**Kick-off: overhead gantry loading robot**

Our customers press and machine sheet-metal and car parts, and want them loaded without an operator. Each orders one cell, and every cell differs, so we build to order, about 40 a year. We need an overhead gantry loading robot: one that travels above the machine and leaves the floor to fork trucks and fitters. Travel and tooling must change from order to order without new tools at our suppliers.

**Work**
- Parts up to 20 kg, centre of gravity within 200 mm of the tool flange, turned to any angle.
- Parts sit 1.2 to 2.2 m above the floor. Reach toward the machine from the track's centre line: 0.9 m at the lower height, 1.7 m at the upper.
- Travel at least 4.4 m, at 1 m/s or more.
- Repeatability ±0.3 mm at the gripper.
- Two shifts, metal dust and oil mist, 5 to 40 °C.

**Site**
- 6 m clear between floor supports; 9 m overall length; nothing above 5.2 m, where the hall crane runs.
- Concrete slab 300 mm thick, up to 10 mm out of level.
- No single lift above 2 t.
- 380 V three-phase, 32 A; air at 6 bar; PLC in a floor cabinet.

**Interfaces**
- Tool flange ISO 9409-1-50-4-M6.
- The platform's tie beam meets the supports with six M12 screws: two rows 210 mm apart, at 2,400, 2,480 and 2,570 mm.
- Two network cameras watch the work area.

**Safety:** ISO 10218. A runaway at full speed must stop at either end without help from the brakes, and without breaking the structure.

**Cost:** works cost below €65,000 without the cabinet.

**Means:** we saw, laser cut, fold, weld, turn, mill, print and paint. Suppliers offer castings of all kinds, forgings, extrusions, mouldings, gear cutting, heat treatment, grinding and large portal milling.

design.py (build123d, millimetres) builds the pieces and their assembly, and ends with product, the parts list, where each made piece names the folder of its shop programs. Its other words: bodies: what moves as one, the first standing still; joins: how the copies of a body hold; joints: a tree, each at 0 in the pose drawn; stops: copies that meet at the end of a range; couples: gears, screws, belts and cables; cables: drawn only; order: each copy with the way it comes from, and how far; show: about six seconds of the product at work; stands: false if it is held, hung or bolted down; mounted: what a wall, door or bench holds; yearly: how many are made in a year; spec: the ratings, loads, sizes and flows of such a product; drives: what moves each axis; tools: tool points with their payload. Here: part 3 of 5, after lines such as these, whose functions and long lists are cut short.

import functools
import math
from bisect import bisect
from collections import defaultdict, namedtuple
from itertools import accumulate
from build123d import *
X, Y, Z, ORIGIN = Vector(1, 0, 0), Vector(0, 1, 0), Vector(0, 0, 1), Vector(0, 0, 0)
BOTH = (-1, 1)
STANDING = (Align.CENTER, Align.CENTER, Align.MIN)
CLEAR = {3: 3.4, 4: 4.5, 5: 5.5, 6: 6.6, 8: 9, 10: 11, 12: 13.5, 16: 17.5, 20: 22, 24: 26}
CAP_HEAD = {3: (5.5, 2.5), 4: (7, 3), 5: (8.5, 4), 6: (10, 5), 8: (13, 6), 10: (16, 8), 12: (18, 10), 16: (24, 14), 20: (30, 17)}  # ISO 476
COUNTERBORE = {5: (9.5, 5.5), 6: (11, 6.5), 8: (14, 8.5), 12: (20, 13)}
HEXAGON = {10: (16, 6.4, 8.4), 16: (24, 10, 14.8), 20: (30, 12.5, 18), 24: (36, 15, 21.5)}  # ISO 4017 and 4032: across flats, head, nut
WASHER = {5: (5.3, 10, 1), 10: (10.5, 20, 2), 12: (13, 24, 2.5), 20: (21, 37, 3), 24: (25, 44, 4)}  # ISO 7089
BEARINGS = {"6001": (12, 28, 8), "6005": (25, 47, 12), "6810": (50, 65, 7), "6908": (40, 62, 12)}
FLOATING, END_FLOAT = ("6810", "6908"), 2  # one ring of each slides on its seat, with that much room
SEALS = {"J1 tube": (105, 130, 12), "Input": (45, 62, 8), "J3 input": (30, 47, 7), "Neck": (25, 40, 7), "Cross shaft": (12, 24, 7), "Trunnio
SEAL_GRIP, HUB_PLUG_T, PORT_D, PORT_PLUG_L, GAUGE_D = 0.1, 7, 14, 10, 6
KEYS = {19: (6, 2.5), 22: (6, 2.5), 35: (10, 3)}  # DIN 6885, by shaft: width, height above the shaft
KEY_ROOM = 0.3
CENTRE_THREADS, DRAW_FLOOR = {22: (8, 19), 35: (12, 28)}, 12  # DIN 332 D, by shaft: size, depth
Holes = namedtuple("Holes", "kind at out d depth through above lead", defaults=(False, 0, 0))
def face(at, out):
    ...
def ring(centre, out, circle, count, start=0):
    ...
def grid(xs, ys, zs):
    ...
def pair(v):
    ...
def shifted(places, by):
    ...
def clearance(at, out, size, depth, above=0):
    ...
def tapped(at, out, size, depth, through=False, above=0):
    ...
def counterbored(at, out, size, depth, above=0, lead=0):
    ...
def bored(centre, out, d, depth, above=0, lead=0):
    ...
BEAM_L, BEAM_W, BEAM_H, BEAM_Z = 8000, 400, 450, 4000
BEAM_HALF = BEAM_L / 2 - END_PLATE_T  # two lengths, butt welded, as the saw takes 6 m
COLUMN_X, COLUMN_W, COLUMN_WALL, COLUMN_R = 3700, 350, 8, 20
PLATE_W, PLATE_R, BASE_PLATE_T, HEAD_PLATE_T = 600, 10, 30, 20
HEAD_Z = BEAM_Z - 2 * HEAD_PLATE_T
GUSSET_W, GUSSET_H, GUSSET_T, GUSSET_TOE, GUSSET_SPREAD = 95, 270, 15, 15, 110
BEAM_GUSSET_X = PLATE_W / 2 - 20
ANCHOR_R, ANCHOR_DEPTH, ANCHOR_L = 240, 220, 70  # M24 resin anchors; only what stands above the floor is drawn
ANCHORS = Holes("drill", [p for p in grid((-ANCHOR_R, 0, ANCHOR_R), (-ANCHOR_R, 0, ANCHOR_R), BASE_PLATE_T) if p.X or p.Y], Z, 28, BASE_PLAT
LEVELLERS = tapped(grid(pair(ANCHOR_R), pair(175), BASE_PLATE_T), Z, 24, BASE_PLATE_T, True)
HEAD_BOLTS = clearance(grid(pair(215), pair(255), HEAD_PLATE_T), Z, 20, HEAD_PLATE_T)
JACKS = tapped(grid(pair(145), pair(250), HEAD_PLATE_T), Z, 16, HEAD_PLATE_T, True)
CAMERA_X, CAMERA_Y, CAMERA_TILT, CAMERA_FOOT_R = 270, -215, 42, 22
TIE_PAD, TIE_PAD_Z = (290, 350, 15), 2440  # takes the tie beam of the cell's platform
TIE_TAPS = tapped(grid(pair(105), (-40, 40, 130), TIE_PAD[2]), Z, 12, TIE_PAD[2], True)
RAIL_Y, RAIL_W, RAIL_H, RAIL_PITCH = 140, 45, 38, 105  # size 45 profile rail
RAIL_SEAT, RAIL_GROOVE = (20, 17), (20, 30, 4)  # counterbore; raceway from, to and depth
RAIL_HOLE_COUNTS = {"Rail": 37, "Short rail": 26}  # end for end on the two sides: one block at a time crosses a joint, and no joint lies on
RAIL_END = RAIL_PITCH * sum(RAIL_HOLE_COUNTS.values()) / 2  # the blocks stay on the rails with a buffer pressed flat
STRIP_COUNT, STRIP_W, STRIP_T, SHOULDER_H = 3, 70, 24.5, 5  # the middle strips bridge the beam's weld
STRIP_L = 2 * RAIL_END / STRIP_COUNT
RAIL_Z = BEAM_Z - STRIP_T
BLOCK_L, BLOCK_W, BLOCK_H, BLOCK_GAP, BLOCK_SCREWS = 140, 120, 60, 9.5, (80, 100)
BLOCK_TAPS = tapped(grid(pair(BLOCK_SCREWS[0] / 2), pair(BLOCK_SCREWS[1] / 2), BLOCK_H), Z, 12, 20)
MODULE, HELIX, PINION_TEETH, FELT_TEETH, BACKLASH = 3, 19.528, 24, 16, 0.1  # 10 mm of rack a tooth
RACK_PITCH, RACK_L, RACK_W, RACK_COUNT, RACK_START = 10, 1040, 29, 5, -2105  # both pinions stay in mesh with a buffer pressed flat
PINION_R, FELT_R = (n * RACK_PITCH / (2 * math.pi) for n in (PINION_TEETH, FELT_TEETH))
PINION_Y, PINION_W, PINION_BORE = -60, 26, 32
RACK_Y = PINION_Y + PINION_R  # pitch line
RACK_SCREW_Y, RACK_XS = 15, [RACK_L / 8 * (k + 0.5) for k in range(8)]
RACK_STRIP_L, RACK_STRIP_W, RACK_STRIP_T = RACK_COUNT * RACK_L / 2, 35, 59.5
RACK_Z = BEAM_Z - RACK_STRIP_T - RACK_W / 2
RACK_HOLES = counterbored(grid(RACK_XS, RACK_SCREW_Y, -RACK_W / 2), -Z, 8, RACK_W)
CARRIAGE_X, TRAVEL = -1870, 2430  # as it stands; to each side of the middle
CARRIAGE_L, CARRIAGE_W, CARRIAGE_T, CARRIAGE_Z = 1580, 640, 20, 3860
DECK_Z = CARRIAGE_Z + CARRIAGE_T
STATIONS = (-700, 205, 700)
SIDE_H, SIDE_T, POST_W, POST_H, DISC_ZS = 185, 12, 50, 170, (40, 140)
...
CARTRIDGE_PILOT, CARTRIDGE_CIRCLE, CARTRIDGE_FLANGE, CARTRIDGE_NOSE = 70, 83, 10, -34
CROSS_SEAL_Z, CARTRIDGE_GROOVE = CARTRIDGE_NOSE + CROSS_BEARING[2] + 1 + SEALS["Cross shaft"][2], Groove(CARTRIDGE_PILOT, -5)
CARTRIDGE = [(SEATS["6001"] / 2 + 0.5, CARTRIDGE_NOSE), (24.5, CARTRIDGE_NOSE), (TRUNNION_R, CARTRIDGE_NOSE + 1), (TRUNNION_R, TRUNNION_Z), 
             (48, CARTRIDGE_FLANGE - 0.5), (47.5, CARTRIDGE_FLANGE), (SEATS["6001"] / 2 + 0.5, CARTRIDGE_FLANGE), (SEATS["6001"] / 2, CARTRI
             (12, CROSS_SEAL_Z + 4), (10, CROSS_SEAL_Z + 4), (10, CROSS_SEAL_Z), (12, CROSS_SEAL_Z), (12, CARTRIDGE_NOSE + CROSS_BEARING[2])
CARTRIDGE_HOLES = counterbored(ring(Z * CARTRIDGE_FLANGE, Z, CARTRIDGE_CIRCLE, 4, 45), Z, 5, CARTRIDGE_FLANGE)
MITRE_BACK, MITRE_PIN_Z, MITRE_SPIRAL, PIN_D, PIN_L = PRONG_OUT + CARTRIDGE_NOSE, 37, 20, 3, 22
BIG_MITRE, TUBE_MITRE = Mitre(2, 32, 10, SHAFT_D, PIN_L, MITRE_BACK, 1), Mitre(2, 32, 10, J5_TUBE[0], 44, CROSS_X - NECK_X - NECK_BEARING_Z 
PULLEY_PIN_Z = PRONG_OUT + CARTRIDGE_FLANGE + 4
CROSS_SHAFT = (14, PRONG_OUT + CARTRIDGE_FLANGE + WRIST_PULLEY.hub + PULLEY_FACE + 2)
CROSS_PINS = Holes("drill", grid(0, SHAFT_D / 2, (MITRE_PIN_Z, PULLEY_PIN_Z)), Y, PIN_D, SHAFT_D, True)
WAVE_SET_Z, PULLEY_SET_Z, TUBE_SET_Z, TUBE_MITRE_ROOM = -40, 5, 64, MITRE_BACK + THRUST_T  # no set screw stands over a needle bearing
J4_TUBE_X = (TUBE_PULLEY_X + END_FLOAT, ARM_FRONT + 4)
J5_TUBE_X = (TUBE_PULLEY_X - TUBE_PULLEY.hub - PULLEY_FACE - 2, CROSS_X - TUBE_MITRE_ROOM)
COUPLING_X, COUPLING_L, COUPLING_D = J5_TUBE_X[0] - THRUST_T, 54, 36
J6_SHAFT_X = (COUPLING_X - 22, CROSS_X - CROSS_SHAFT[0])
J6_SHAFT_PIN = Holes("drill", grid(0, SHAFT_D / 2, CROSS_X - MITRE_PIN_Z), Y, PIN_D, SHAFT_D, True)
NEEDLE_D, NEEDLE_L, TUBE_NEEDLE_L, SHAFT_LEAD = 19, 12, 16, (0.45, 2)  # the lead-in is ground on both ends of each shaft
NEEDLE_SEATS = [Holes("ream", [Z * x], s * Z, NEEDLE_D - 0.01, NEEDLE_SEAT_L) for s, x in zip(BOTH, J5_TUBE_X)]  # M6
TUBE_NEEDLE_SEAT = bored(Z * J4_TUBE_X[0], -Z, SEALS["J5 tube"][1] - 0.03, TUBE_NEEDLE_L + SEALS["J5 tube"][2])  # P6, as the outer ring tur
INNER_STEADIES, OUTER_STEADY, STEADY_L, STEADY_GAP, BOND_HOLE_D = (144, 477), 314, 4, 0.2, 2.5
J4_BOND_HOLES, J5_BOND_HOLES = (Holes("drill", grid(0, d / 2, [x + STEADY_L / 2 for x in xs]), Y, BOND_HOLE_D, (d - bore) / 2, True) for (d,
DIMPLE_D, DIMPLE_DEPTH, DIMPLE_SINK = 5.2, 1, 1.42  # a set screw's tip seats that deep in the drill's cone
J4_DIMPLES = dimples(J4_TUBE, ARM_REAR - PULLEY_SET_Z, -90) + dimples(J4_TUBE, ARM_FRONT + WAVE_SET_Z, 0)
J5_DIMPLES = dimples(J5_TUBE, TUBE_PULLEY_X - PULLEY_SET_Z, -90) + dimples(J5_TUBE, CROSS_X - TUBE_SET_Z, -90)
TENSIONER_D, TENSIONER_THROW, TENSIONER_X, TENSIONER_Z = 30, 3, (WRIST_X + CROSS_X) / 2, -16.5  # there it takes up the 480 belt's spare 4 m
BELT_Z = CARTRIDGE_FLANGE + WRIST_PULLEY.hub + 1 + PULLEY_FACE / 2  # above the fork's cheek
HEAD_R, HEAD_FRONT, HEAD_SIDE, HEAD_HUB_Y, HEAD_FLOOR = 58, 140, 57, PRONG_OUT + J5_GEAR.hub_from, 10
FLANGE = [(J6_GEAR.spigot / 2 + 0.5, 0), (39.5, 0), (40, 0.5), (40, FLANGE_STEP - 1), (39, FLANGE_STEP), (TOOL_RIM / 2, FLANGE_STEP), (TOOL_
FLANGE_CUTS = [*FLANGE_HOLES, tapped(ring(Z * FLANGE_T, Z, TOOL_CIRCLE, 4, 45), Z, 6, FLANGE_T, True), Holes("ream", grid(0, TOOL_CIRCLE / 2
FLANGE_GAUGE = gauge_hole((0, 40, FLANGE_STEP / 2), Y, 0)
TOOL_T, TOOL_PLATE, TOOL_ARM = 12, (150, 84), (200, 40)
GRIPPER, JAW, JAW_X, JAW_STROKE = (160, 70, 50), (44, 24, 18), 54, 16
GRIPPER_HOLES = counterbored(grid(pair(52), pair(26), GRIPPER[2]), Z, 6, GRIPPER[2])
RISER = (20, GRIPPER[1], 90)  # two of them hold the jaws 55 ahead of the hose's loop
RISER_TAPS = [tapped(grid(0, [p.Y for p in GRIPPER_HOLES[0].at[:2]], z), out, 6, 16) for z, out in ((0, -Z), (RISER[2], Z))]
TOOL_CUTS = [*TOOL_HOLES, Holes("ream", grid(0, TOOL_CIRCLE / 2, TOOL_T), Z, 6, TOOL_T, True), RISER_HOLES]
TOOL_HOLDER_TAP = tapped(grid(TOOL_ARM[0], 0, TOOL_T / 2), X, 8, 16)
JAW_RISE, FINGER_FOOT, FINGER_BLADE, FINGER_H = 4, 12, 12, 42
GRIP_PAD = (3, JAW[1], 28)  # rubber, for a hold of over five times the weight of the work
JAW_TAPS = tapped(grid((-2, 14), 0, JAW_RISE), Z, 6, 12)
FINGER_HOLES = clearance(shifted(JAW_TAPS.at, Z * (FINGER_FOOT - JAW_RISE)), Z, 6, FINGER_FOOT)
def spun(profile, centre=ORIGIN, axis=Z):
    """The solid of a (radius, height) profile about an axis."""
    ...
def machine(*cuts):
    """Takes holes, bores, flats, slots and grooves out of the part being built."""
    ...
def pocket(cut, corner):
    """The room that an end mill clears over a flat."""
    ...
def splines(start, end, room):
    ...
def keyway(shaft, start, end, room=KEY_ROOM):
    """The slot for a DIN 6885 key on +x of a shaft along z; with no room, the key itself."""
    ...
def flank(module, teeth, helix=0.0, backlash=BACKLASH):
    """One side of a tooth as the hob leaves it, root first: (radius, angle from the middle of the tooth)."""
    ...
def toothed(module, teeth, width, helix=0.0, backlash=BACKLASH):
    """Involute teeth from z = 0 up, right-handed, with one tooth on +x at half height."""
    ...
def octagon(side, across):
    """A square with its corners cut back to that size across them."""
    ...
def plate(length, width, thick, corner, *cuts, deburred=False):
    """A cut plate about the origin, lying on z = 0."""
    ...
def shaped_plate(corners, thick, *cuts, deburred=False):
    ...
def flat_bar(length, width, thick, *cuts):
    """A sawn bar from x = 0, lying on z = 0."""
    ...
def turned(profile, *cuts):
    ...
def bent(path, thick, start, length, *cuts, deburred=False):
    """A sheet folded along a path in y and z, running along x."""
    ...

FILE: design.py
def make_connector_lid():
    with BuildPart() as part:
        with BuildSketch():
            RectangleRounded(BOX_W, BOX_H, BOX_R)
            for coupler in COUPLERS.values():
                with Locations((coupler.at.X, coupler.at.Y)):
                    RectangleRounded(*coupler.opening, 2, mode=Mode.SUBTRACT)
        extrude(amount=LID_T)
        machine(LID_HOLES, SOCKET_HOLES, COUPLER_TAPS, LID_EARTH)
    return part.part


def make_brake_board():
    return plate(*BOARD, BOARD_T, 2, Holes("drill", shifted(BOARD_AT, Z * BOARD_T), Z, 3.2, BOARD_T, True))


def make_j1_stop():
    return flat_bar(*J1_STOP, J1_STOP_HOLES, J1_STOP_GAUGE)


def make_cable_guard():
    return turned(GUARD)


def make_hub_cap():
    return turned(CAP, *CAP_CUTS)


def make_hose_fender():
    return bent(FENDER_PATH, FENDER_T, FENDER_X, FENDER_W, *FENDER_HOLES, deburred=True)


def make_harness_bracket():
    return bent(HARNESS_PATH, HARNESS_T, -HARNESS_W / 2, HARNESS_W, HARNESS_FOOT_HOLES, *GLAND_HOLES, deburred=True)


def make_gear_case():
    blank = turned(CASE)
    with BuildPart() as part:
        add(blank)
        add([pocket(window, 7) for window in CASE_WINDOWS], mode=Mode.SUBTRACT)
        machine(*CASE_CUTS, CASE_HOLES, CASE_DOWEL_HOLE, CASE_DOWEL_SLOT, *HATCH_TAPS)
    return part.part


def make_belt_hatch():
    with BuildPart() as part:
        with BuildSketch(Plane.XZ.rotated((0, 0, -HATCH_ARC / 2))), Locations((CASE_WALL_R + HATCH_T / 2, 0)):
            Rectangle(HATCH_T, HATCH_W)
        revolve(axis=Axis.Z, revolution_arc=HATCH_ARC)
        machine(*HATCH_HOLES)
    return part.part


def make_motor_spacer():
    with BuildPart() as part:
        with BuildSketch():
            Polygon(*octagon(SERVO_80.side, SERVO_80.circle + 14), align=None)
        extrude(amount=SPACER_H)
        with BuildSketch():
            Circle(SPACER_SPIGOT / 2)
        extrude(amount=-SERVO_PILOT_H)
        machine(*SPACER_CUTS, SPACER_PORT)
    return part.part


def make_box_bracket():
    x, y = CASE_BRACKET_AT[0].X - 12, ELBOW_BOX_AT.Y
    far = ELBOW_BOX_AT.X + ELBOW_BOX[0] / 2 + 20
    return shaped_plate([(x, y - 28), (x + 50, y - 40), (far, y - 40), (far, y + 40), (x + 50, y + 40), (x, y + 28)], BOX_BRACKET_T, *BOX_BRACKET_CUTS, ELBOW_EARTH)


def shaft(outside, inside, span, *cuts):
    """Ground shafting along z, solid or hollow, with a lead-in at each end."""
    r, (low, high), (drop, run) = outside / 2, span, SHAFT_LEAD
    return turned([(inside / 2, low), (r - drop, low), (r, low + run), (r, high - run), (r - drop, high), (inside / 2, high)], *cuts)


def sleeve(outside, inside, length):
    with BuildPart() as part:
        Cylinder(outside / 2, length, align=STANDING)
        Hole(inside / 2)
    return part.part


def make_j4_tube():
    return shaft(*J4_TUBE, J4_TUBE_X, TUBE_NEEDLE_SEAT, *J4_DIMPLES, J4_BOND_HOLES)


def make_j5_tube():
    return shaft(*J5_TUBE, J5_TUBE_X, *NEEDLE_SEATS, *J5_DIMPLES, J5_BOND_HOLES)


def make_j6_shaft():
    return shaft(SHAFT_D, 0, J6_SHAFT_X, J6_SHAFT_PIN)


def make_cross_shaft():
    return shaft(SHAFT_D, 0, CROSS_SHAFT, CROSS_PINS)


def make_wrist_neck():
    return turned(NECK, NECK_CIRCLIP, *NECK_FRONT, NECK_BACK, NECK_GROOVE, NECK_GAUGE)


def make_cartridge():
    return turned(CARTRIDGE, *CARTRIDGE_HOLES, CARTRIDGE_GROOVE)


def make_tool_flange():
    return turned(FLANGE, *FLANGE_CUTS, FLANGE_GAUGE)


def make_tool_plate():
    """Carries the gripper, and on its arm the end of the hose."""
    (length, width), (reach, arm) = TOOL_PLATE, TOOL_ARM
    half = [(-length / 2, width / 2 - 8), (8 - length / 2, width / 2), (length / 2, width / 2), (length / 2 + 40, arm / 2), (reach, arm / 2)]
    return shaped_plate([(x, -y) for x, y in half] + half[::-1], TOOL_T, *TOOL_CUTS, TOOL_HOLDER_TAP)


def make_gripper_riser():
    with BuildPart() as part:
        Box(*RISER, align=STANDING)
        machine(*RISER_TAPS)
    return part.part


def make_finger():
    with BuildPart() as part:
        Box(JAW[0], JAW[1], FINGER_FOOT, align=STANDING)
        with Locations((FINGER_BLADE / 2 - JAW[0] / 2, 0)):
            Box(FINGER_BLADE, JAW[1], FINGER_H, align=STANDING)
        machine(FINGER_HOLES)
    return part.part


# ================================================================ bought pieces
def hexagon(across, start, height):
    return Solid.extrude(Face(Wire.make_polygon(ring(Z * start, Z, across / math.cos(math.pi / 6), 6))), Z * height)


def shank(size, length):
    return spun([(0, 0), (size / 2, 0), (size / 2, 0.6 - length), (size / 2 - 0.6, -length), (0, -length)])


def make_cap_screw(size, length):
    head, key = CAP_HEAD[size]
    with BuildPart() as part:
        add([spun([(0, 0), (head / 2, 0), (head / 2, 0.9 * size), (head / 2 - 0.1 * size, size), (0, size)]), shank(size, length)])
        add(hexagon(key, 0.45 * size, size), mode=Mode.SUBTRACT)
    return part.part


def make_bolt(size, length):
    with BuildPart() as part:
        add([hexagon(HEXAGON[size][0], 0, HEXAGON[size][1]), shank(size, length)])
    return part.part


def make_nut(size):
    with BuildPart() as part:
        add(hexagon(HEXAGON[size][0], 0, HEXAGON[size][2]))
        Hole(size / 2)
    return part.part


def make_washer(size):
    inside, outside, thick = WASHER[size]
    return sleeve(outside, inside, thick)


def make_set_screw(size, length):
    with BuildPart() as part:
        add(shank(size, length))
        add(hexagon(size / 2, -0.4 * length, length), mode=Mode.SUBTRACT)
    return part.part


def make_dowel(size, length):
    return turned([(0, 0), (0.4 * size, 0), (size / 2, size / 10), (size / 2, length - size / 10), (0.4 * size, length), (0, length)])


def make_bearing_ring(name, outer):
    bore, outside, width = BEARINGS[name]
    race, seat, edge = (bore / 2 + 0.16 * (outside - bore) + 0.05 * outer, *((outside / 2, -0.3) if outer else (bore / 2, 0.3)))
    balls = [(race, 0.25 * width), (race + 1, 0.25 * width + 1), (race + 1, 0.75 * width - 1), (race, 0.75 * width)] * (name in FLOATING)
    return turned([(seat, 0.3), (seat + edge, 0), (race, 0), *balls, (race, width), (seat + edge, width), (seat, width - 0.3)])


def make_circlip(groove):
    """As it sits in its groove, with the gap toward +x."""
    r, eye_y = groove.d / 2, (CIRCLIP_GAP + CIRCLIP_LUG) / 2
    eyes = grid(math.sqrt((r - 0.6 * CIRCLIP_LUG) ** 2 - eye_y ** 2), pair(eye_y), 0)
    with BuildPart() as part:
        with BuildSketch():
            Circle(r)
            with Locations(X * CIRCLIP_OFFSET):
                Circle(r - CIRCLIP_BACK + CIRCLIP_OFFSET, mode=Mode.SUBTRACT)
            Rectangle(groove.d, CIRCLIP_GAP, align=(Align.MIN, Align.CENTER), mode=Mode.SUBTRACT)
            with Locations(*eyes):
                Circle(0.4 * CIRCLIP_LUG)
                Circle(CIRCLIP_EYE / 2, mode=Mode.SUBTRACT)
        extrude(amount=CIRCLIP_T)
    return part.part


def make_steady(tube, inside):
    """A thin ball bearing."""
    return sleeve(tube[1] - STEADY_GAP, inside + 0.04, STEADY_L)


def make_seal(name):
    """A radial shaft seal, its back on z = 0 and its lip toward the oil."""
    inside, outside, width = SEALS[name]
    r, rim, skin = inside / 2, outside / 2 + SEAL_GRIP, min(1.5, width / 4)
    return turned([(r + skin / 2, 0), (rim - 0.4, 0), (rim, 0.6), (rim, width - 0.6), (rim - 0.4, width), (rim - skin, width), (rim - skin, skin), (r + 1.5 * skin, skin), (r + 1.5 * skin, 0.8 * width), (r + skin / 2, 0.8 * width), (r - SEAL_GRIP, 0.65 * width)])


def make_hub_plug(gear):
    r = gear.bore / 2 + SEAL_GRIP
    return turned([(0, 0), (r, 0), (r, 0.6 - HUB_PLUG_T), (r - 0.4, -HUB_PLUG_T), (r - 2, -HUB_PLUG_T), (r - 2, -2), (0, -2)])


def make_o_ring(pilot):
    with BuildPart() as part:
        Torus(pilot / 2 - O_RING_GROOVE[1] + O_RING_CORD / 2, O_RING_CORD / 2)
    return part.part


def rail_section(play):
    side, (low, high, deep) = RAIL_W / 2 + play, RAIL_GROOVE
    half = [(side, -play), (side, low - deep + play), (side - deep, low + play), (side - deep, high - deep - play), (side, high - play), (side, RAIL_H + play)]
    return half + [(-y, z) for y, z in half[::-1]]


def rail_holes(name):
    at = grid([RAIL_PITCH * (k + 0.5) for k in range(RAIL_HOLE_COUNTS[name])], 0, RAIL_H)
    return [Holes("spot", at, Z, *RAIL_SEAT), clearance(at, Z, 12, RAIL_H)]


def make_rail(name):
    with BuildPart() as part:
        with BuildSketch(Plane.YZ):
            Polygon(*rail_section(0), align=None)
        extrude(amount=RAIL_PITCH * RAIL_HOLE_COUNTS[name], dir=X)
        machine(*rail_holes(name))
    return part.part


def make_guide_block():
    with BuildPart() as part:
        with Locations(Z * BLOCK_GAP):
            Box(BLOCK_L, 86, BLOCK_H - BLOCK_GAP - 1, align=STANDING)  # with its wipers
        with Locations(Z * (BLOCK_H - 22)):
            Box(BLOCK_L - 36, BLOCK_W, 22, align=STANDING)
        with BuildSketch(Plane.YZ):
            Polygon(*rail_section(0.03), align=None)
        extrude(amount=BLOCK_L, both=True, mode=Mode.SUBTRACT)
        machine(BLOCK_TAPS._replace(depth=22, through=True))
    return part.part

def make_buffer(d, length, size, stud):
    with BuildPart() as part:
        add([spun([(0, 0), (d / 2, 0), (d / 2, length - d / 6), (d / 3, length), (0, length)]), shank(size, stud)])
    return part.part


def make_servo(servo):
    """The case, with stator, brake and encoder; the shaft points to +z, the plugs to +x."""
    side, waist = servo.side, servo.circle - CAP_HEAD[servo.screw][0] - 3
    with BuildPart() as part:
        for start, end, width, across in ((0, servo.flange, side, servo.circle + 2.4 * servo.screw), (servo.flange, 0.62 * servo.length, side - 4, waist), (0.62 * servo.length, 0.86 * servo.length, side, waist)):
            with BuildSketch(Plane.XY.offset(-start)):
                Polygon(*octagon(width, across), align=None)
            extrude(amount=end - start, dir=-Z)
        add(spun([(0, -servo.length), (0.38 * side, -servo.length), (0.43 * side, 0.05 * side - servo.length), (0.43 * side, -0.8 * servo.length), (0, -0.8 * servo.length)]))
        Cylinder(servo.pilot / 2 - 0.02, SERVO_PILOT_H, align=STANDING)
        add([spun([(0, -6), (12, -6), (12, 6), (10, 6), (10, PLUG_H), (0, PLUG_H)], p - X * PLUG_H, X) for p in plugs(servo)])
        add(spun(rotor_profile(servo, 0.05)), mode=Mode.SUBTRACT)
        machine(clearance(servo_ring(servo, -Z * servo.flange, -Z), -Z, servo.screw, servo.flange))
    return part.part


PLUG_H = 22


def plugs(servo):
    """Power with brake, and encoder."""
    return grid(servo.side / 2 + PLUG_H, 0, (-0.55 * servo.length, -0.76 * servo.length))


def rotor_profile(servo, play):
    r, drum = servo.shaft / 2 + play, 0.24 * servo.side + play
    return [(0, servo.reach), (r - 0.5, servo.reach), (r, servo.reach - 0.5), (r, -0.12 * servo.length + play), (drum, -0.12 * servo.length + play), (drum, -0.58 * servo.length - play), (r, -0.58 * servo.length - play), (r, -0.9 * servo.length - play), (0, -0.9 * servo.length - play)]


def centre_taps(servo):
    return [tapped([Z * servo.reach], Z, *CENTRE_THREADS[servo.shaft])] if servo.shaft in CENTRE_THREADS else []


def make_rotor(servo):
    with BuildPart() as part:
        add([spun(rotor_profile(servo, 0)), keyway(servo.shaft, 8, servo.reach - 3, 0)])
        machine(*centre_taps(servo))
    return part.part


def draw_holes(servo, reach):
    size = CENTRE_THREADS[servo.shaft][0]
    return [Holes("spot", [Z * reach], Z, COUNTERBORE[size][0], reach - servo.reach - DRAW_FLOOR), clearance([Z * reach], Z, size, reach - servo.reach)]


def make_input_gear(servo, hub, tip, reach, journal=None, clamped=False):
    """A reducer's input gear, in the motor's coordinates. It slides on the keyed shaft, and a screw draws it home; or its hub clamps. journal: diameter and end of the ground track for a seal."""
    bore = servo.shaft / 2 + (-0.02 if clamped else 0.01)
    neck = [(journal[0] / 2, servo.reach + 10), (journal[0] / 2, journal[1]), (tip / 2 - 1.5, journal[1] + 8), (tip / 2 - 1.5, reach - 22), (tip / 2, reach - 20)] if journal else [(tip / 2, min(servo.reach + 10, reach - 2))]
    with BuildPart() as part:
        add(spun([(bore, 6), (hub / 2, 6), (hub / 2, servo.reach + 4), *neck, (tip / 2, reach), (0, reach), (0, servo.reach), (bore, servo.reach)]))
        add(keyway(servo.shaft, 0, servo.reach), mode=Mode.SUBTRACT)
        if not clamped:
            machine(*draw_holes(servo, reach))
    return part.part


GEARBOX_ROOM = [(0, -GEARBOX_L), (32, -GEARBOX_L), (32, -66), (52, -66), (52, -22), (22, -22), (22, GEARBOX_SHOULDER), (0, GEARBOX_SHOULDER)]
GEARBOX_TAPS = tapped(servo_ring(SERVO_180, -Z * GEARBOX_L, -Z), -Z, 12, 18, True)


def make_gearbox_case():
    with BuildPart() as part:
        add(spun([(0, -GEARBOX_L), (GEARBOX_D / 2, -GEARBOX_L), (GEARBOX_D / 2, -70), (GEARBOX_D / 2 + 4, -66), (GEARBOX_D / 2 + 4, 0), (GEARBOX_PILOT / 2 - 0.02, 0), (GEARBOX_PILOT / 2 - 0.02, 22), (42, 30), (42, GEARBOX_SHOULDER - 10), (0, GEARBOX_SHOULDER - 10)]))
        for z, thick, side, across in ((-GEARBOX_FLANGE, GEARBOX_FLANGE, 160, GEARBOX_CIRCLE + 22), (-GEARBOX_L, 18, SERVO_180.side, SERVO_180.circle + 28)):
            with BuildSketch(Plane.XY.offset(z)):
                Polygon(*octagon(side, across), align=None)
            extrude(amount=thick, dir=Z)
        add(spun([(r + 0.05 * bool(r), z) for r, z in GEARBOX_ROOM]), mode=Mode.SUBTRACT)
        machine(GEARBOX_HOLES, GEARBOX_TAPS, bored(-Z * GEARBOX_L, -Z, SERVO_180.pilot, 5))
    return part.part


GEARBOX_END_TAP = tapped([Z * (GEARBOX_SHOULDER + PINION_W - 1)], Z, 12, 24)


def make_gearbox_carrier():
    top = GEARBOX_END_TAP.at[0].Z
    with BuildPart() as part:
        add([spun([(0, -48), (52, -48), (52, -22.05), (22, -22.05), (22, GEARBOX_SHOULDER), (PINION_BORE / 2, GEARBOX_SHOULDER), (PINION_BORE / 2, top), (0, top)]), splines(GEARBOX_SHOULDER, top, -KEY_ROOM)])
        machine(GEARBOX_END_TAP)
    return part.part


def make_felt_pinion():
    teeth = toothed(MODULE, FELT_TEETH, RACK_W - 4, HELIX, 0.3)
    with BuildPart() as part:
        add(teeth)
        Hole(6.05)
    return part.part


FELT_Z = RACK_Z - (RACK_W - 4) / 2 - DECK_Z


def make_felt_axle():
    top = FELT_Z + RACK_W - 4
    with BuildPart() as part:
        add([spun([(0, 0), (12, 0), (12, FELT_Z - 0.1), (6, FELT_Z - 0.1), (6, top + 0.1), (10, top + 0.1), (10, top + 3), (0, top + 3)]), shank(10, 14)])
    return part.part


def make_lubricator():
    with BuildPart() as part:
        add([spun([(0, 0), (12, 0), (12, 12), (36, 26), (36, 76), (38, 76), (38, 104), (33, 110), (0, 110)]), shank(10, 14)])
    return part.part


def lugged_box(size, holes, lug):
    length, width, height = size
    with BuildPart() as part:
        with BuildSketch():
            RectangleRounded(length, width, 6)
        extrude(amount=height)
        chamfer(part.edges().group_by(Axis.Z)[-1], 3)
        Box(2 * holes.at[-1].X + 16, width - 14, lug, align=STANDING)
        machine(holes)
    return part.part


def make_limit_switch():
    return lugged_box(SWITCH, SWITCH_HOLES, SWITCH_HOLES.depth)


def make_junction_box():
    return lugged_box(JUNCTION, JUNCTION_HOLES, JUNCTION_LUG)


def make_elbow_box():
    return lugged_box(ELBOW_BOX, ELBOW_BOX_HOLES, JUNCTION_LUG)


STOP_BUTTON_TAP = tapped([Z * JUNCTION[2]], Z, 20, 14)


def make_supply_box():
    with BuildPart() as part:
        add(make_junction_box())
        machine(STOP_BUTTON_TAP)
    return part.part


def make_stop_button():
    with BuildPart() as part:
        add([spun([(0, 0), (15, 0), (15, 12), (11, 12), (11, 20), (20, 22), (20, 28), (12, 33), (0, 34)]), shank(20, 12)])
    return part.part


def make_camera():
    """Hangs from z = 0 and looks down along +x."""
    sight = (X * math.cos(math.radians(CAMERA_TILT)) - Z * math.sin(math.radians(CAMERA_TILT))).rotate(Axis.Z, 20)
    with BuildPart() as part:
        add([spun([(0, 0), (CAMERA_FOOT_R, 0), (CAMERA_FOOT_R, -12), (11, -22), (11, -110), (0, -110)]), shank(8, 14).rotate(Axis.X, 180)])
        add(spun([(0, -80), (30, -80), (37, -72), (37, 95), (33, 95), (33, 80), (0, 80)], Vector(-10, -4, -135), sight))
    return part.part


CHAIN_TAPS = tapped(grid(pair(CHAIN_SCREW_X), pair(CHAIN_SCREW_Y), -CHAIN_H / 2), -Z, 6, (CHAIN_H - CHAIN_INSIDE[1]) / 2, True)
CHAIN_WINDOW = (CHAIN_PITCH - 30, CHAIN_INSIDE[0], CHAIN_H + 8)  # between two crossbars
CHAIN_LINK_TURN, CHAIN_RISING = math.degrees(CHAIN_PITCH / CHAIN_R), 4  # the links of the bend that lie below the upper run


def make_chain_end():
    """The bracket at the drag chain's moving end, with its first link toward -x."""
    with BuildPart() as part:
        extrude(chain_section(X * CHAIN_LUG / 2), amount=-CHAIN_LUG - CHAIN_PITCH)
        with Locations(-X * (CHAIN_LUG + CHAIN_WINDOW[0]) / 2):
            Box(*CHAIN_WINDOW, mode=Mode.SUBTRACT)
        machine(CHAIN_TAPS)
    return part.part


def chain_section(at):
    with BuildSketch(Plane(at, x_dir=Y, z_dir=X)) as sketch:
        RectangleRounded(CHAIN_W, CHAIN_H, 4)
        Rectangle(*CHAIN_INSIDE, mode=Mode.SUBTRACT)
    return sketch.sketch


def make_drag_chain():
    """From the fixed end up the bend."""
    run, centre = CHAIN_FIXED_X - CHAIN_BEND_X, Vector(CHAIN_BEND_X - CHAIN_FIXED_X, 0, CHAIN_R)
    foot = chain_section(-X * run)
    with BuildPart() as part:
        extrude(foot, amount=run + CHAIN_LUG / 2)
        revolve(foot, axis=Axis(centre, Y), revolution_arc=CHAIN_RISING * CHAIN_LINK_TURN)
        with Locations(*[-X * ((CHAIN_LUG + CHAIN_WINDOW[0]) / 2 + CHAIN_PITCH * k) for k in range(int(run // CHAIN_PITCH))]):
            Box(*CHAIN_WINDOW, mode=Mode.SUBTRACT)
        with Locations(*[Pos(centre) * Rot(0, CHAIN_LINK_TURN * (k + 0.5), 0) * Pos(0, 0, -CHAIN_R) for k in range(CHAIN_RISING)]):
            Box(*CHAIN_WINDOW, mode=Mode.SUBTRACT)
        machine(CHAIN_TAPS)
    return part.part


def make_earth_lug():
    """A ring terminal on its toothed washer; the barrel points to +x."""
    with BuildPart() as part:
        Cylinder(6, LUG_T, align=STANDING)
        Box(12, 6, LUG_T, align=(Align.MIN, Align.CENTER, Align.MIN))
        add(spun([(0, 10), (3, 10), (3, LUG_L), (0, LUG_L)], Z * 3.2, X))
        Hole(3.2)
    return part.part


def make_socket():
    return turned([(0, -COUPLER_BACK), (SOCKET_D / 2, -COUPLER_BACK), (SOCKET_D / 2, 0), (16, 0), (16, 4), (11.5, 4), (11.5, 14), (14, 14), (14, SOCKET_H - 8), (10, SOCKET_H), (0, SOCKET_H)])


def coupler_holes(coupler):
    return clearance(grid(pair(coupler.screws[0] / 2), pair(coupler.screws[1] / 2), COUPLER_FLANGE), Z, 4, COUPLER_FLANGE)


def make_coupler(coupler):
    """The bulkhead housing with its insert, and the hood latched on, with a gland on top."""
    length, width = coupler.screws[0] - 10, coupler.flange[1] - 2
    with BuildPart() as part:
        for size, low, high in (([v - 1 for v in coupler.opening], -COUPLER_BACK, 0), (coupler.flange, 0, COUPLER_FLANGE), ((length - 2, width - 2), COUPLER_FLANGE, 28), ((length, width), 28, COUPLER_H - 25)):
            with BuildSketch(Plane.XY.offset(low)):
                RectangleRounded(*size, 4)
            extrude(amount=high - low)
        chamfer(part.edges().group_by(Axis.Z)[-1], 3)
        with Locations(*grid(pair(length / 2 - 22), 0, 14)):  # latches
            Box(14, width + 6, 26, align=STANDING)
        add([hexagon(36, COUPLER_H - 25, 8), spun([(0, -17), (17, -17), (17, -5), (14, 0), (0, 0)], Z * COUPLER_H)])
        machine(coupler_holes(coupler))
    return part.part


def make_gland(name):
    cord, thread, _ = GLANDS[name]
    with BuildPart() as part:
        add([hexagon(LOCK_NUTS[thread][0], z, 7) for z in (0, 13)])
        add(spun([(0, -GLAND_THREAD_L), (thread / 2, -GLAND_THREAD_L), (thread / 2, GLAND_L - 6), (cord / 2 + 2, GLAND_L), (0, GLAND_L)]))
        Hole(cord / 2)
    return part.part


def make_cable_boot():
    """Drawn 0.4 larger than the cored hole, which grips it."""
    r, (low, high) = TURRET_EXIT_D / 2, BOOT_Z
    return turned([(r - BOOT_WALL, low + 2), (r - 1, low), (r + 0.4, low + 6), (r + 0.4, high - 8), (r + 2, high - 6), (r + 2, high), (r - 1, high), (r - BOOT_WALL, high - 3)])


def make_socket_nut(thread):
    with BuildPart() as part:
        add(hexagon(LOCK_NUTS[thread][0], 0, LOCK_NUTS[thread][1]))
        Hole(thread / 2)
    return part.part


def grooved_pilot(gear):
    r, (wide, deep) = gear.pilot / 2 - 0.02, O_RING_GROOVE
    return [(r - 1, -gear.back), (r, 1 - gear.back), (r, O_RING_Z - wide / 2), (gear.pilot / 2 - deep, O_RING_Z - wide / 2), (gear.pilot / 2 - deep, O_RING_Z + wide / 2), (r, O_RING_Z + wide / 2), (r, 0)]


def flange_holes(gear):
    at = case_ring(gear, Z * gear.thick, Z)
    return counterbored(at, Z, gear.screw, gear.thick) if gear.screw <= 6 or gear is J1_GEAR else [clearance(at, Z, gear.screw, gear.thick)]


def hub_taps(gear):
    z, out = (gear.hub_from, -Z) if gear is J5_GEAR else (gear.hub_to, Z)
    return tapped(hub_ring(gear, Z * z, out), out, gear.hub_screw, {J4_GEAR: 14, J5_GEAR: 10}.get(gear, 1.8 * gear.hub_screw), gear is J4_GEAR)


def hub_profile(gear, play=0.0):
    """The output, with the race of its main bearing, and its spigot."""
    r, low, high, bore = gear.hub / 2 + play, gear.hub_from - play, gear.hub_to + play, gear.bore / 2 * (not play)
    race = (max(gear.hub_from, -gear.back) + min(gear.hub_to, gear.thick)) / 2
    wall = [(r, low), (r, race - 2 - play), (r + 2, race), (r, race + 2 + play), (r, high)]
    spigot = gear.spigot / 2 - 0.02
    if gear is J5_GEAR:
        return [(0, low - SPIGOT_H), (spigot, low - SPIGOT_H), (spigot, low), *wall, (0, high)]
    return [(bore, low), *wall, (spigot, high), (spigot, high + SPIGOT_H), (bore, high + SPIGOT_H)]


def wave_profile(gear, play=0.0):
    """A strain-wave reducer's input: the wave generator on its shaft."""
    r = SHAFT_D / 2 + play
    if gear is J4_GEAR:
        bore = J4_TUBE[0] / 2 * (not play)
        return [(bore, -48), (WAVE_HUB_R + play, -48), (WAVE_HUB_R + play, -20 - play), (56 + play, -20 - play), (56 + play, 5 + play), (gear.bore / 2, 5 + play), *[(gear.bore / 2, gear.hub_from)] * bool(play), (bore, gear.hub_from if play else 5)]
    if gear is J5_GEAR:
        top = CROSS_SHAFT[1] - PRONG_OUT
        return [(0, -15 - play), (30 + play, -15 - play), (30 + play, 2 + play), (r, 2 + play), (r, top), (0, top)]
    low = CROSS_SHAFT[0] - HEAD_FRONT
    return [(0, low), (r, low), (r, -22 - play), (30 + play, -22 - play), (30 + play, -5 + play), (0, -5 + play)]


def make_reducer_case(gear):
    profile = [(0, -gear.back), *grooved_pilot(gear), (gear.flange / 2, 0), (gear.flange / 2, gear.thick)]
    if gear.screw > 6:
        profile += [(gear.pilot / 2, gear.thick), (gear.pilot / 2, gear.hub_to - 8), (0, gear.hub_to - 8)]
    else:
        profile += [(0, gear.thick)]
    with BuildPart() as part:
        add(spun(profile))
        if gear is J6_GEAR:  # the nose with the input shaft's bearings
            add(spun([(0, -gear.back), (20, -gear.back), (15, MITRE_BACK + 1 - HEAD_FRONT), (0, MITRE_BACK + 1 - HEAD_FRONT)]))
        add(spun(hub_profile(gear, 0.05)), mode=Mode.SUBTRACT)
        if gear.screw <= 6:
            add(spun(wave_profile(gear, 0.05)), mode=Mode.SUBTRACT)
        machine(*flange_holes(gear))
    return part.part


J1_TIP = 42


def make_reducer_hub(gear):
    with BuildPart() as part:
        add(spun(hub_profile(gear)))
        if gear is J1_GEAR:  # the centre gear
            rim = J1_MOTOR_R - J1_TIP / 2 - 0.5
            add(spun([(gear.bore / 2, gear.hub_from), (rim, gear.hub_from), (rim, gear.hub_from - 20), (gear.bore / 2, gear.hub_from - 20)]))
        machine(hub_taps(gear))
    return part.part


WAVE_TAPS = [tapped([out * WAVE_HUB_R + Z * WAVE_SET_Z], out, 5, WAVE_HUB_R - J4_TUBE[0] / 2 + 1, True) for out in (X, Y)]


def pin_hole(z):
    return Holes("drill", [Vector(0, PIN_L / 2, z)], Y, PIN_D, PIN_L, True, 2)


def make_wave_generator(gear):
    cuts = {J4_GEAR: WAVE_TAPS, J5_GEAR: [pin_hole(PULLEY_PIN_Z - PRONG_OUT)], J6_GEAR: [pin_hole(MITRE_PIN_Z - HEAD_FRONT)]}[gear]
    return turned(wave_profile(gear), *cuts)


TUBE_MITRE_TAPS = [tapped([out * TUBE_MITRE.hub / 2 + Z * TUBE_SET_Z], out, 5, (TUBE_MITRE.hub - TUBE_MITRE.bore) / 2 + 1, True) for out in (X, Y)]


def make_mitre(gear):
    """Spiral bevel teeth at 45 degrees; the apex is the origin, and the middle of a tooth stands on +x."""
    r, lean = gear.module * gear.teeth / 2, math.sqrt(0.5)
    inner, back_teeth = 1 - gear.face * lean / r, gear.teeth / lean
    on_back_cone = lambda height, across: Vector(r + height * lean, across, r - height * lean)
    side = [(q * math.cos(a) - r / lean, q * math.sin(a)) for q, a in flank(gear.module, back_teeth, backlash=0.15)[3:]]
    side = [(-1.5 * gear.module, side[0][1])] + side
    heel = [on_back_cone(h, t) for h, t in side] + [on_back_cone(h, -t) for h, t in side[::-1]]
    twist = lambda share: gear.hand * math.degrees(math.tan(math.radians(MITRE_SPIRAL)) / lean * math.log(share / math.sqrt(inner)))
    tooth = Solid.make_loft([Wire.make_polygon([p.rotate(Axis.Z, twist(share)) * share for p in heel]) for share in (1, math.sqrt(inner), inner)])
    root = on_back_cone(-1.25 * gear.module, 0)
    toe, rim, nose = root * (inner - 0.02), root * 1.01, gear.bore / 2 + 2
    bore = [(gear.bore / 2, gear.back), (gear.bore / 2, toe.Z + 1)]
    if gear is TUBE_MITRE:  # room for the hub of the inner shaft's gear
        bore = [(gear.bore / 2, gear.back), (gear.bore / 2, TUBE_MITRE_ROOM), (15, TUBE_MITRE_ROOM), (15, toe.Z + 1)]
    with BuildPart() as part:
        add(spun([*bore, (toe.X - 1, toe.Z + 1), (toe.X, toe.Z), (rim.X, rim.Z), (rim.X, rim.Z + 1), (gear.hub / 2, rim.Z + 1), (gear.hub / 2, gear.back - gear.collar), (nose, gear.back - gear.collar), (nose, gear.back)]))
        add([tooth.rotate(Axis.Z, 360 * k / gear.teeth) for k in range(gear.teeth)])
        machine(*(TUBE_MITRE_TAPS if gear is TUBE_MITRE else [pin_hole(MITRE_PIN_Z)]))
    return part.part


def pulley_taps(pulley):
    outs = () if pulley is WRIST_PULLEY else (Y,) if pulley.bore in KEYS else (X, Y)
    return [tapped([out * pulley.hub_r + Z * PULLEY_SET_Z], out, 5, 9, True) for out in outs]


def make_pulley(pulley):
    """The hub stands on z = 0, then come the one rim and the teeth: the belt slides on from the open side."""
    teeth, bore, hub, hub_r = pulley
    low, high, r = hub + 1, hub + 1 + PULLEY_FACE, PULLEY_DS[teeth] / 2
    with BuildPart() as part:
        add(spun([(bore / 2, 0), (bore / 2 + 1.8, 0), (bore / 2 + 1.8, 1), (hub_r, 1), (hub_r, hub), (r + 3, hub), (r + 3, low), (r, low), (r, high), (r - 1, high + 1), (bore / 2, high + 1)]))
        with Locations(Z * low), PolarLocations(r - 0.6, teeth):
            Cylinder(1.55, PULLEY_FACE + 1, align=STANDING, mode=Mode.SUBTRACT)
        machine(*pulley_taps(pulley) or [pin_hole(PULLEY_PIN_Z - PRONG_OUT - CARTRIDGE_FLANGE)])
        if bore in KEYS:
            add(keyway(bore, 0, high + 1), mode=Mode.SUBTRACT)
    return part.part


def make_motor_belt(pulley):
    with BuildPart() as part:
        with BuildSketch():
            SlotCenterToCenter(MOTOR_PITCH, PULLEY_DS[pulley.teeth] + 2 * BELT_T)
            SlotCenterToCenter(MOTOR_PITCH, PULLEY_DS[pulley.teeth], mode=Mode.SUBTRACT)
        extrude(amount=BELT_W / 2, both=True)
    return part.part


def belt_face(r, dent):
    """The inside of a loop of radius r about both pulleys, whose run on +y passes under a roller of radius dent."""
    pulley, roller = X * (WRIST_X - CROSS_X) / 2, Y * -TENSIONER_Z
    turn = math.asin((r + dent) / (roller - pulley).length) - math.atan2(roller.Y, pulley.X)
    out = Vector(-math.sin(turn), math.cos(turn), 0)
    right = [pulley - Y * r, pulley + X * r, pulley + out * r, roller - out * dent]
    left = [Vector(-p.X, p.Y, 0) for p in right]
    halves = [edge for a, b, c, d in (right, left) for edge in (Edge.make_three_point_arc(a, b, c), Edge.make_line(c, d))]
    return Face(Wire([*halves, Edge.make_three_point_arc(right[3], roller - Y * dent, left[3]), Edge.make_line(left[0], right[0])]))


def make_wrist_belt():
    with BuildPart() as part:
        extrude(belt_face(PULLEY_DS[WRIST_PULLEY.teeth] / 2 + BELT_T, TENSIONER_D / 2), amount=BELT_W / 2, both=True)
        extrude(belt_face(PULLEY_DS[WRIST_PULLEY.teeth] / 2, TENSIONER_D / 2 + BELT_T), amount=BELT_W, both=True, mode=Mode.SUBTRACT)
    return part.part


TENSIONER_SCREW = counterbored([Z * (BELT_Z + BELT_W / 2 + 1.5)], Z, 6, BELT_Z + BELT_W / 2 + 1.5)


def make_tensioner():
    """Swung about its screw by the flats on its foot, then clamped; its rims guide the belt."""
    r, low, high = TENSIONER_D / 2, BELT_Z - BELT_W / 2 - 0.5, BELT_Z + BELT_W / 2 + 0.5
    with BuildPart() as part:
        add(hexagon(17, 0, low - 1))
        add(spun([(0, low - 1), (r + 2, low - 1), (r + 2, low), (r, low), (r, high), (r + 2, high), (r + 2, high + 1), (0, high + 1)], -X * TENSIONER_THROW))
        machine(*TENSIONER_SCREW)
    return part.part


def make_coupling():
    """The motor's shaft enters at z = 0."""
    r, deep, waist = COUPLING_D / 2, 30, [(COUPLING_D / 2 - 3 * (k % 2), 22 + 2 * k) for k in range(7)]
    with BuildPart() as part:
        add(spun([(SERVO_80.shaft / 2, 0), (r, 0), *waist, (r, COUPLING_L), (SHAFT_D / 2, COUPLING_L), (SHAFT_D / 2, deep), (SERVO_80.shaft / 2, deep)]))
        add(keyway(SERVO_80.shaft, 0, deep), mode=Mode.SUBTRACT)
    return part.part


def make_hose_holder(height, size, play=0):
    """A split clamp for the hose, which runs along x, on a stem with a stud. With play the hose slides; without, ribs grip its corrugations."""
    with BuildPart() as part:
        add([spun([(0, 0), (15, 0), (15, 5), (11, 8), (11, height - HOSE_D / 2 - 4), (0, height - HOSE_D / 2 - 4)]), shank(size, 12)])
        inner, outer, half = HOSE_D / 2 + play, HOLDER_D / 2, HOLDER_W / 2
        add(spun([(inner + 3, -half), (outer - 4, -half), (outer, 4 - half), (outer, half - 4), (outer - 4, half), (inner + 3, half), (inner, half - 8), (inner, 8 - half)], Z * height, X))
    return part.part


def jaw_section(play):
    """In y and z, from the top of the gripper down."""
    w, h = JAW[1] / 2 + play, JAW[2] - JAW_RISE + play
    half = [(w, JAW_RISE), (w, 6 - h + 2 * play), (w + 4, 6 - h + 2 * play), (w + 4, -h)]
    return half + [(-y, z) for y, z in half[::-1]]


def make_gripper():
    with BuildPart() as part:
        Box(*GRIPPER, align=STANDING)
        chamfer(part.edges().filter_by(Axis.Z), 6)
        for s in BOTH:
            with BuildSketch(Plane((s * (JAW_X - JAW_STROKE / 2), 0, GRIPPER[2]), x_dir=Y, z_dir=X)):
                Polygon(*jaw_section(0.03), align=None)
            extrude(amount=(JAW[0] + JAW_STROKE) / 2, both=True, mode=Mode.SUBTRACT)
        machine(*GRIPPER_HOLES)
    return part.part


def make_grip_pad():
    with BuildPart() as part:
        Box(*GRIP_PAD, align=(Align.MAX, Align.CENTER, Align.MAX))
    return part.part


def make_jaw():
    with BuildPart() as part:
        with BuildSketch(Plane.YZ):
            Polygon(*jaw_section(0), align=None)
        extrude(amount=JAW[0] / 2, both=True)
        machine(JAW_TAPS)
    return part.part


# ================================================================ where the copies stand, and how they go together
PLACES, BODIES, JOINS, SCREWS = defaultdict(list), defaultdict(list), [], set()
WORLD = Location()
CARRIAGE = Pos(CARRIAGE_X, 0, 0)
UNDERSIDE = CARRIAGE * Pos(0, 0, CARRIAGE_Z)
BASE = Plane((CARRIAGE_X + ROBOT_X, 0, CARRIAGE_Z - ADAPTER[2]), x_dir=-Y, z_dir=-Z).location
TURRET = BASE * Rot(0, 0, POSE["J1"])
LINK = TURRET * Pos(J2_CENTRE) * Rot(0, POSE["J2"], 0)
ARM = LINK * Pos(LINK_L, 0, 0) * Rot(0, POSE["J3"], 0)
FOREARM = ARM * Pos(0, 0, FOREARM_Z)
WRIST = FOREARM * Rot(POSE["J4"], 0, 0)
HEAD = WRIST * Pos(WRIST_X, 0, 0) * Rot(0, POSE["J5"], 0)
FLANGE_FACE = HEAD * Rot(POSE["J6"], 0, 0) * face(X * FLANGE_X, X).location


def point(frame, p):
    return [round(v, 4) for v in (frame * Pos(Vector(p))).position]


def way(frame, direction):
    return [round(v, 6) for v in ((frame * Pos(Vector(direction))).position - frame.position).normalized()]


def on(at, out, turn=0):
    return face(Vector(at), Vector(out)).location * Rot(0, 0, turn)


def place(piece, link, *spots):
    """Adds copies of a piece to a link, and gives their names."""
    names = [f"{piece}-{len(PLACES[piece]) + k + 1}" for k in range(len(spots))]
    PLACES[piece] += spots
    BODIES[link] += names
    return names


def put(names, frame=WORLD, direction=None, travel=60):
    return {"put": names, **({"from": way(frame, direction), "travel": travel} if direction is not None else {})}


def singly(step, frame, lift=0):
    """Copies that stand in a ring round the z of frame come one at a time, from the side."""
    steps = []
    for name in step["put"]:
        piece, number = name.rsplit("-", 1)
        at = (frame.inverse() * PLACES[piece][int(number) - 1]).position
        steps.append({"put": [name], "path": [[(step["travel"] + lift) * v for v in step["from"]], [200 * v for v in way(frame, (at.X, at.Y, 0))]]})
    return steps


def group(name, steps, frame=WORLD, direction=None, travel=60):
    return [{"group": name, "steps": steps}, put(["@" + name], frame, direction, travel)]


def join(how, names, *others):
    JOINS.extend([name, other, how] for name in names for other in others)
    return names


def screws(holes, frame, link, length, size=None):
    """Cap screws, class 12.9 and set with thread locker, in a set of clearance holes or in the counterbores over them."""
    seat, holes = (holes[0].depth, holes[1]) if isinstance(holes, list) else (0, holes)
    size = size or next(m for m, d in CLEAR.items() if d == holes.d)
    SCREWS.add((size, length))
    return put(place(f"Screw M{size}x{length}", link, *[frame * on(p - holes.out * seat, holes.out) for p in holes.at]), frame, holes.out, length + seat + 4)


def set_screws(taps, frame, link, shaft_d, travel=14):
    tip = shaft_d / 2 - DIMPLE_SINK * (shaft_d in (J4_TUBE[0], J5_TUBE[0]))
    spots = [(t.at[0] - t.out * (t.at[0].dot(t.out) - tip - 8), t.out) for t in taps]
    return [put(place("Set screw", link, frame * on(p, out)), frame, out, travel) for p, out in spots]


def earth(spot, link):
    return [put(place("Earth lug", link, spot), spot, Z, 20), screws(clearance([Z * LUG_T], Z, 6, 0), spot, link, 8)]


def washed(holes, frame, link, size, length, travel=30):
    """Cap screws on washers."""
    washers = place(f"Washer M{size}", link, *[frame * on(p, holes.out) for p in holes.at])
    return [put(washers, frame, holes.out, travel), screws(holes._replace(at=shifted(holes.at, holes.out * WASHER[size][2])), frame, link, length, size)]


def cross_pin(frame, z, link, *hubs):
    return put(join("press", place("Spring pin", link, frame * on((0, -PIN_L / 2, z), Y)), *hubs), frame, Y, PIN_L + 2)


def bearing(name, spot, outer_link, inner_link):
    return place(f"Bearing {name} outer", outer_link, spot) + place(f"Bearing {name} inner", inner_link, spot)


def seal(name, spot, link, housing, direction, travel=20):
    """Presses a shaft seal into its housing; the oil is on the +z side of spot."""
    return put(join("press", place(f"{name} seal", link, spot), housing), spot, direction, travel)


def port_plugs(ports, frame, link):
    return [put(place("Port plug", link, frame * on(hole.at[0], hole.out)), frame, hole.out, PORT_PLUG_L + 6) for hole in ports]


def servo(name, servo, spot, link, rotor_link):
    """A motor's two parts, and the holes for the screws that hold it down."""
    parts = place(f"Servo {servo.side}", link, spot) + place(f"Rotor {servo.side}", rotor_link, spot)
    MOTORS[name] = (parts, spot, servo, link)
    return parts, clearance(servo_ring(servo, -Z * servo.flange, -Z), -Z, servo.screw, servo.flange)


def reducer(name, spot, case_link, hub_spot, hub_link, wave=()):
    """The steps that make a reducer ready: its hub is turned to the link that it will carry, and it gets its O-ring."""
    parts = place(f"{name} reducer case", case_link, spot) + place(f"{name} reducer hub", hub_link, hub_spot) + list(wave)
    return [put(parts), put(place(f"{name} O-ring", case_link, spot * Pos(0, 0, O_RING_Z)), spot, -Z, 60)]


MOTORS = {}


def column_steps(side):
    foot = Pos(side * COLUMN_X, 0, 0)
    plate_, tube = place("Base plate", "frame", foot), place("Column", "frame", foot * Pos(0, 0, BASE_PLATE_T))
    head = join("weld", place("Head plate", "frame", foot * Pos(0, 0, HEAD_Z)), *join("weld", tube, *plate_))
    steps = [put(plate_), put(tube, foot, Z), put(head, foot, Z)]
    for turn in range(0, 360, 90):
        wall = foot * Rot(0, 0, turn)
        low = place("Gusset", "frame", *[wall * Plane((COLUMN_W / 2, y + GUSSET_T / 2, BASE_PLATE_T), x_dir=X, z_dir=-Y).location for y in pair(GUSSET_SPREAD)])
        high = place("Gusset", "frame", wall * Plane((COLUMN_W / 2, -GUSSET_T / 2, HEAD_Z), x_dir=X, z_dir=Y).location)
        steps.append(put(join("weld", low, *plate_, *tube) + join("weld", high, *head, *tube), wall, X, 140))
    pad = foot * Plane((-side * COLUMN_W / 2, 0, TIE_PAD_Z), x_dir=-side * Y, z_dir=-side * X).location
    steps.append(put(join("weld", place("Tie pad", "frame", pad), *tube), pad, Z))
    washer = WASHER[24][2]
    return [*group(f"column {side}", steps, foot, Z, 300),
            put(place("Anchor", "frame", *[foot * Pos(p.X, p.Y, ANCHOR_L) for p in ANCHORS.at]), foot, Z, 320),
            *singly(put(place("Levelling screw", "frame", *[foot * Pos(p.X, p.Y, 60) for p in LEVELLERS.at]), foot, Z, 320), foot),
            *singly(put(place("Washer M24", "frame", *[foot * Pos(p) for p in ANCHORS.at]), foot, Z, 320), foot),
            *singly(put(place("Nut M24", "frame", *[foot * Pos(p + Z * washer) for p in ANCHORS.at]), foot, Z, 320), foot),
            screws(TIE_TAPS, pad, "frame", 12, 12)]  # they plug the threads until the tie beam comes

def beam_steps():
    """The weldment, then its rails, blocks and rack."""
    ends = [Pos(0, 0, BEAM_Z) * Rot(0, 0, turn) for turn in (0, 180)]
    halves = place("Beam half", "frame", *ends)
    join("weld", halves[:1], halves[1])
    steps = [put(halves[:1]), put(halves[1:], WORLD, -X)]
    stops = []
    for end, half in zip(ends, halves):
        foot = end * Pos(COLUMN_X, 0, -HEAD_PLATE_T)
        plate_ = join("weld", place("Foot plate", "frame", foot), half)
        steps += [put(join("weld", place("End plate", "frame", end * on((BEAM_HALF, 0, BEAM_H / 2), X)), half), end, X), put(plate_, end, -Z)]
        for s in BOTH:
            ribs = [foot * Plane((x - s * GUSSET_T / 2, s * BEAM_W / 2, HEAD_PLATE_T), x_dir=s * Y, z_dir=s * X).location for x in pair(BEAM_GUSSET_X)]
            steps.append(put(join("weld", place("Gusset", "frame", *ribs), half, *plate_), end, s * Y, 140))
        stop = end * Plane((STOP_X + STOP_PLATE[2], 0, 0), x_dir=Y, z_dir=-X).location
        board = join("weld", place("Stop plate", "frame", stop), half)
        ribs = [end * Plane((STOP_X + STOP_PLATE[2], y - STOP_PLATE[2] / 2, 0), x_dir=X, z_dir=Y).location for y in pair(STOP_RIB_Y)]
        steps += [put(board, end, -Z, 180), put(join("weld", place("Stop rib", "frame", *ribs), half, *board, *plate_), end, -Z, 180)]
        stops.append(stop)
    runs = [end * Pos(-RAIL_END, RAIL_Y, 0) * Rot(180, 0, 0) for end in ends]
    for run, (near, far) in zip(runs, (halves[::-1], halves)):
        for k, under in enumerate(([near], halves, [far])):
            steps.append(put(join("weld", place("Rail strip", "frame", run * Pos(k * STRIP_L, 0, 0)), *under), WORLD, -Z))
    for k, under in enumerate((halves, halves[:1]), 1):
        strip = Pos(RACK_START + k * RACK_STRIP_L, RACK_Y + RACK_SCREW_Y, BEAM_Z) * Rot(0, 180, 0)
        steps.append(put(join("weld", place("Rack strip", "frame", strip), *under), WORLD, -Z, 80))
    for lane, x in enumerate((CAM_TRIP - TRAVEL - CAM_L / 2, CARRIAGE_X + CAM_L / 2 - 40, TRAVEL + CAM_L / 2 - CAM_TRIP)):
        cam = Plane((x + SWITCH_AT.X, SWITCH_AT.Y + CAM_LANE * (lane - 1) - CAM_T / 2, BEAM_Z), x_dir=X, z_dir=Y).location
        steps.append(put(join("weld", place("Switch cam", "frame", cam), halves[x < 0]), WORLD, -Z, 90))
    for x in [TRAY_START + k * TRAY_L + x for k in range(TRAY_COUNT) for x in TRAY_XS]:
        steps.append(put(join("weld", place("Tray bracket", "frame", Pos(x, BEAM_W / 2, TRAY_Z)), halves[x < 0]), WORLD, Y))
    blocks = place("Guide block", "carriage", *[CARRIAGE * Pos(x, y, RAIL_Z) * Rot(180, 0, 0) for x in STATIONS for y in pair(RAIL_Y)])
    for run in runs:
        for name, start in (("Rail", 0), ("Short rail", RAIL_PITCH * RAIL_HOLE_COUNTS["Rail"])):
            rail = run * Pos(start, 0, STRIP_T)
            steps += [put(place(name, "frame", rail), rail, Z), screws(rail_holes(name), rail, "frame", 40)]
    steps.append(put(blocks, WORLD, -X, RAIL_END + CARRIAGE_X + STATIONS[-1] + BLOCK_L))
    for k in range(RACK_COUNT):
        rack = Pos(RACK_START + k * RACK_L, RACK_Y, RACK_Z)
        steps += [put(place("Rack", "frame", rack), rack, -Y, 45), screws(RACK_HOLES, rack, "frame", 35)]
    steps += [put(place("Buffer", "frame", stop * Pos(BUFFER_TAP.at[0])), stop, Z, 30) for stop in stops]
    steps = group("beam", steps, WORLD, Z, 300)
    for side in BOTH:
        foot, washer = Pos(side * COLUMN_X, 0, BEAM_Z - HEAD_PLATE_T), WASHER[20][2]
        steps += [put(place("Jack nut", "frame", *[foot * Pos(p) for p in JACKS.at]), foot, Z), put(place("Jack screw", "frame", *[foot * Pos(p.X, p.Y, 70) for p in JACKS.at]), foot, Z, 80),
                  put(place("Washer M20", "frame", *[foot * Pos(p) for p in HEAD_BOLTS.at]), foot, Z), put(place("Head bolt", "frame", *[foot * Pos(p + Z * washer) for p in HEAD_BOLTS.at]), foot, Z, 80),
                  put(place("Nut M20", "frame", *[foot * on((p.X, p.Y, -HEAD_PLATE_T), -Z) for p in HEAD_BOLTS.at]), foot, -Z, 40),
                  put(place("Camera", "frame", Pos(side * (COLUMN_X - CAMERA_X), CAMERA_Y, HEAD_Z) * Rot(0, 0, 140 * (side > 0))), foot, -Z, 30)]
    return steps


def carriage_steps():
    deck = CARRIAGE * Pos(0, 0, DECK_Z)
    plate_ = place("Carriage plate", "carriage", UNDERSIDE)
    posts = place("Side post", "carriage", *[deck * Rot(0, 0, 180 * (s > 0)) * Pos(-s * x, SIDE_T + POST_W / 2 - CARRIAGE_W / 2, 0) for s in BOTH for x in STATIONS])
    bumpers = place("Bumper", "carriage", *[deck * on((notch.at.X, 0, BUMPER_RISE - BUMPER[1] / 2), notch.out) for notch in BUMPER_NOTCHES])
    switch = deck * Pos(SWITCH_AT)
    felt = deck * Pos(FELT_X, RACK_Y - FELT_R, 0)
    steps = [put(plate_), put(join("weld", posts, *plate_), deck, Z), *[put(join("weld", [bumper], *plate_), deck, s * X) for s, bumper in zip(BOTH, bumpers)],
             put(join("weld", place("Block pad", "carriage", *[deck * Pos(x, y, 0) for x in STATIONS for y in pair(RAIL_Y)]), *plate_), deck, Z),  # then faced in one set-up
             put(place("Limit switch", "carriage", switch), deck, Z), screws(SWITCH_HOLES, switch, "carriage", 20),
             put(place("Felt axle", "carriage", felt) + place("Felt pinion", "felt pinion", felt * Pos(0, 0, FELT_Z)), deck, Z),
             put(place("Lubricator", "carriage", deck * Pos(LUBRICATOR_AT)), deck, Z)]
    steps = [*group("carriage", steps, WORLD, -Z, 250), screws(CARRIAGE_CUTS[:2], UNDERSIDE, "carriage", 60)]
    for s, name in ((-1, "Front plate"), (1, "Rear plate")):
        side = deck * Plane((0, s * CARRIAGE_W / 2 + SIDE_T * (s < 0), 0), x_dir=X, z_dir=-Y).location
        outside = [Vector(p.X, p.Y, SIDE_T * (s < 0)) for p in SIDE_HOLES.at]
        steps += [put(place(name, "carriage", side), deck, s * Y), put(place("Clamp disc", "carriage", *[side * on(p, -s * Z) for p in outside]), deck, s * Y),
                  screws(clearance(shifted(outside, -s * Z * DISC_FLOOR), -s * Z, 16, 0), side, "carriage", 40)]
    adapter = UNDERSIDE * Pos(ROBOT_X, 0, -ADAPTER[2])
    steps += [put(place("Adapter plate", "carriage", adapter), WORLD, -Z), screws(ADAPTER_CUTS[:2], adapter, "carriage", 30)]

    # The drive: its pinion enters beside the rack, and is pushed into mesh
    drive = UNDERSIDE * Pos(DRIVE_X, PINION_Y, -DRIVE_PLATE[2])
    motor_spot, top = drive * Pos(0, 0, -GEARBOX_L) * Rot(0, 0, 90), drive * Pos(0, 0, GEARBOX_SHOULDER + PINION_W)
    motor, bolts = servo("travel", SERVO_180, motor_spot, "carriage", "travel rotor")
    gearbox = place("Gearbox case", "carriage", drive) + place("Gearbox carrier", "pinion", drive) + join("clamp", place("Gearbox sun", "travel rotor", motor_spot), motor[1])
    unit = [put(place("Drive plate", "carriage", drive)), put(gearbox, drive, -Z, 130), *singly(screws(GEARBOX_HOLES, drive, "carriage", 30), drive),
            put(place("Pinion", "pinion", drive * Pos(0, 0, GEARBOX_SHOULDER)), drive, Z), put(place("End washer", "pinion", top), drive, Z), screws(clearance([Z * END_WASHER_T], Z, 12, 0), top, "pinion", 25),
            put(motor, drive, -Z, 100), screws(bolts, motor_spot, "carriage", 35)]
    adjuster = UNDERSIDE * Pos(DRIVE_X, ADJUSTER_Y, -ADJUSTER[2])
    steps += [{"group": "drive", "steps": unit}, {"put": ["@drive"], "path": [[0, -8, 0], [0, 0, -150]]},
              *washed(clearance(DRIVE_AT, -Z, 12, DRIVE_PLATE[2]), drive, "carriage", 12, 40),
              put(place("Adjuster", "carriage", adjuster), drive, -Z), screws(ADJUSTER_HOLES, adjuster, "carriage", 35),
              put(place("Lock nut", "carriage", adjuster * on(ADJUSTER_TAP.at[0], -Y)), adjuster, -Y),
              put(place("Push screw", "carriage", adjuster * on(ADJUSTER_TAP.at[0] + Y * (ADJUSTER[1] + ADJUSTER_GAP - PUSH_SCREW_L), -Y)), adjuster, -Y, PUSH_SCREW_L + 4)]
    return steps


JUNCTION_SPOT = CARRIAGE * on((JUNCTION_X, CARRIAGE_W / 2, DECK_Z + JUNCTION_Z), Y)
SUPPLY_SPOT = on((COLUMN_X, COLUMN_W / 2, SUPPLY_Z), Y)
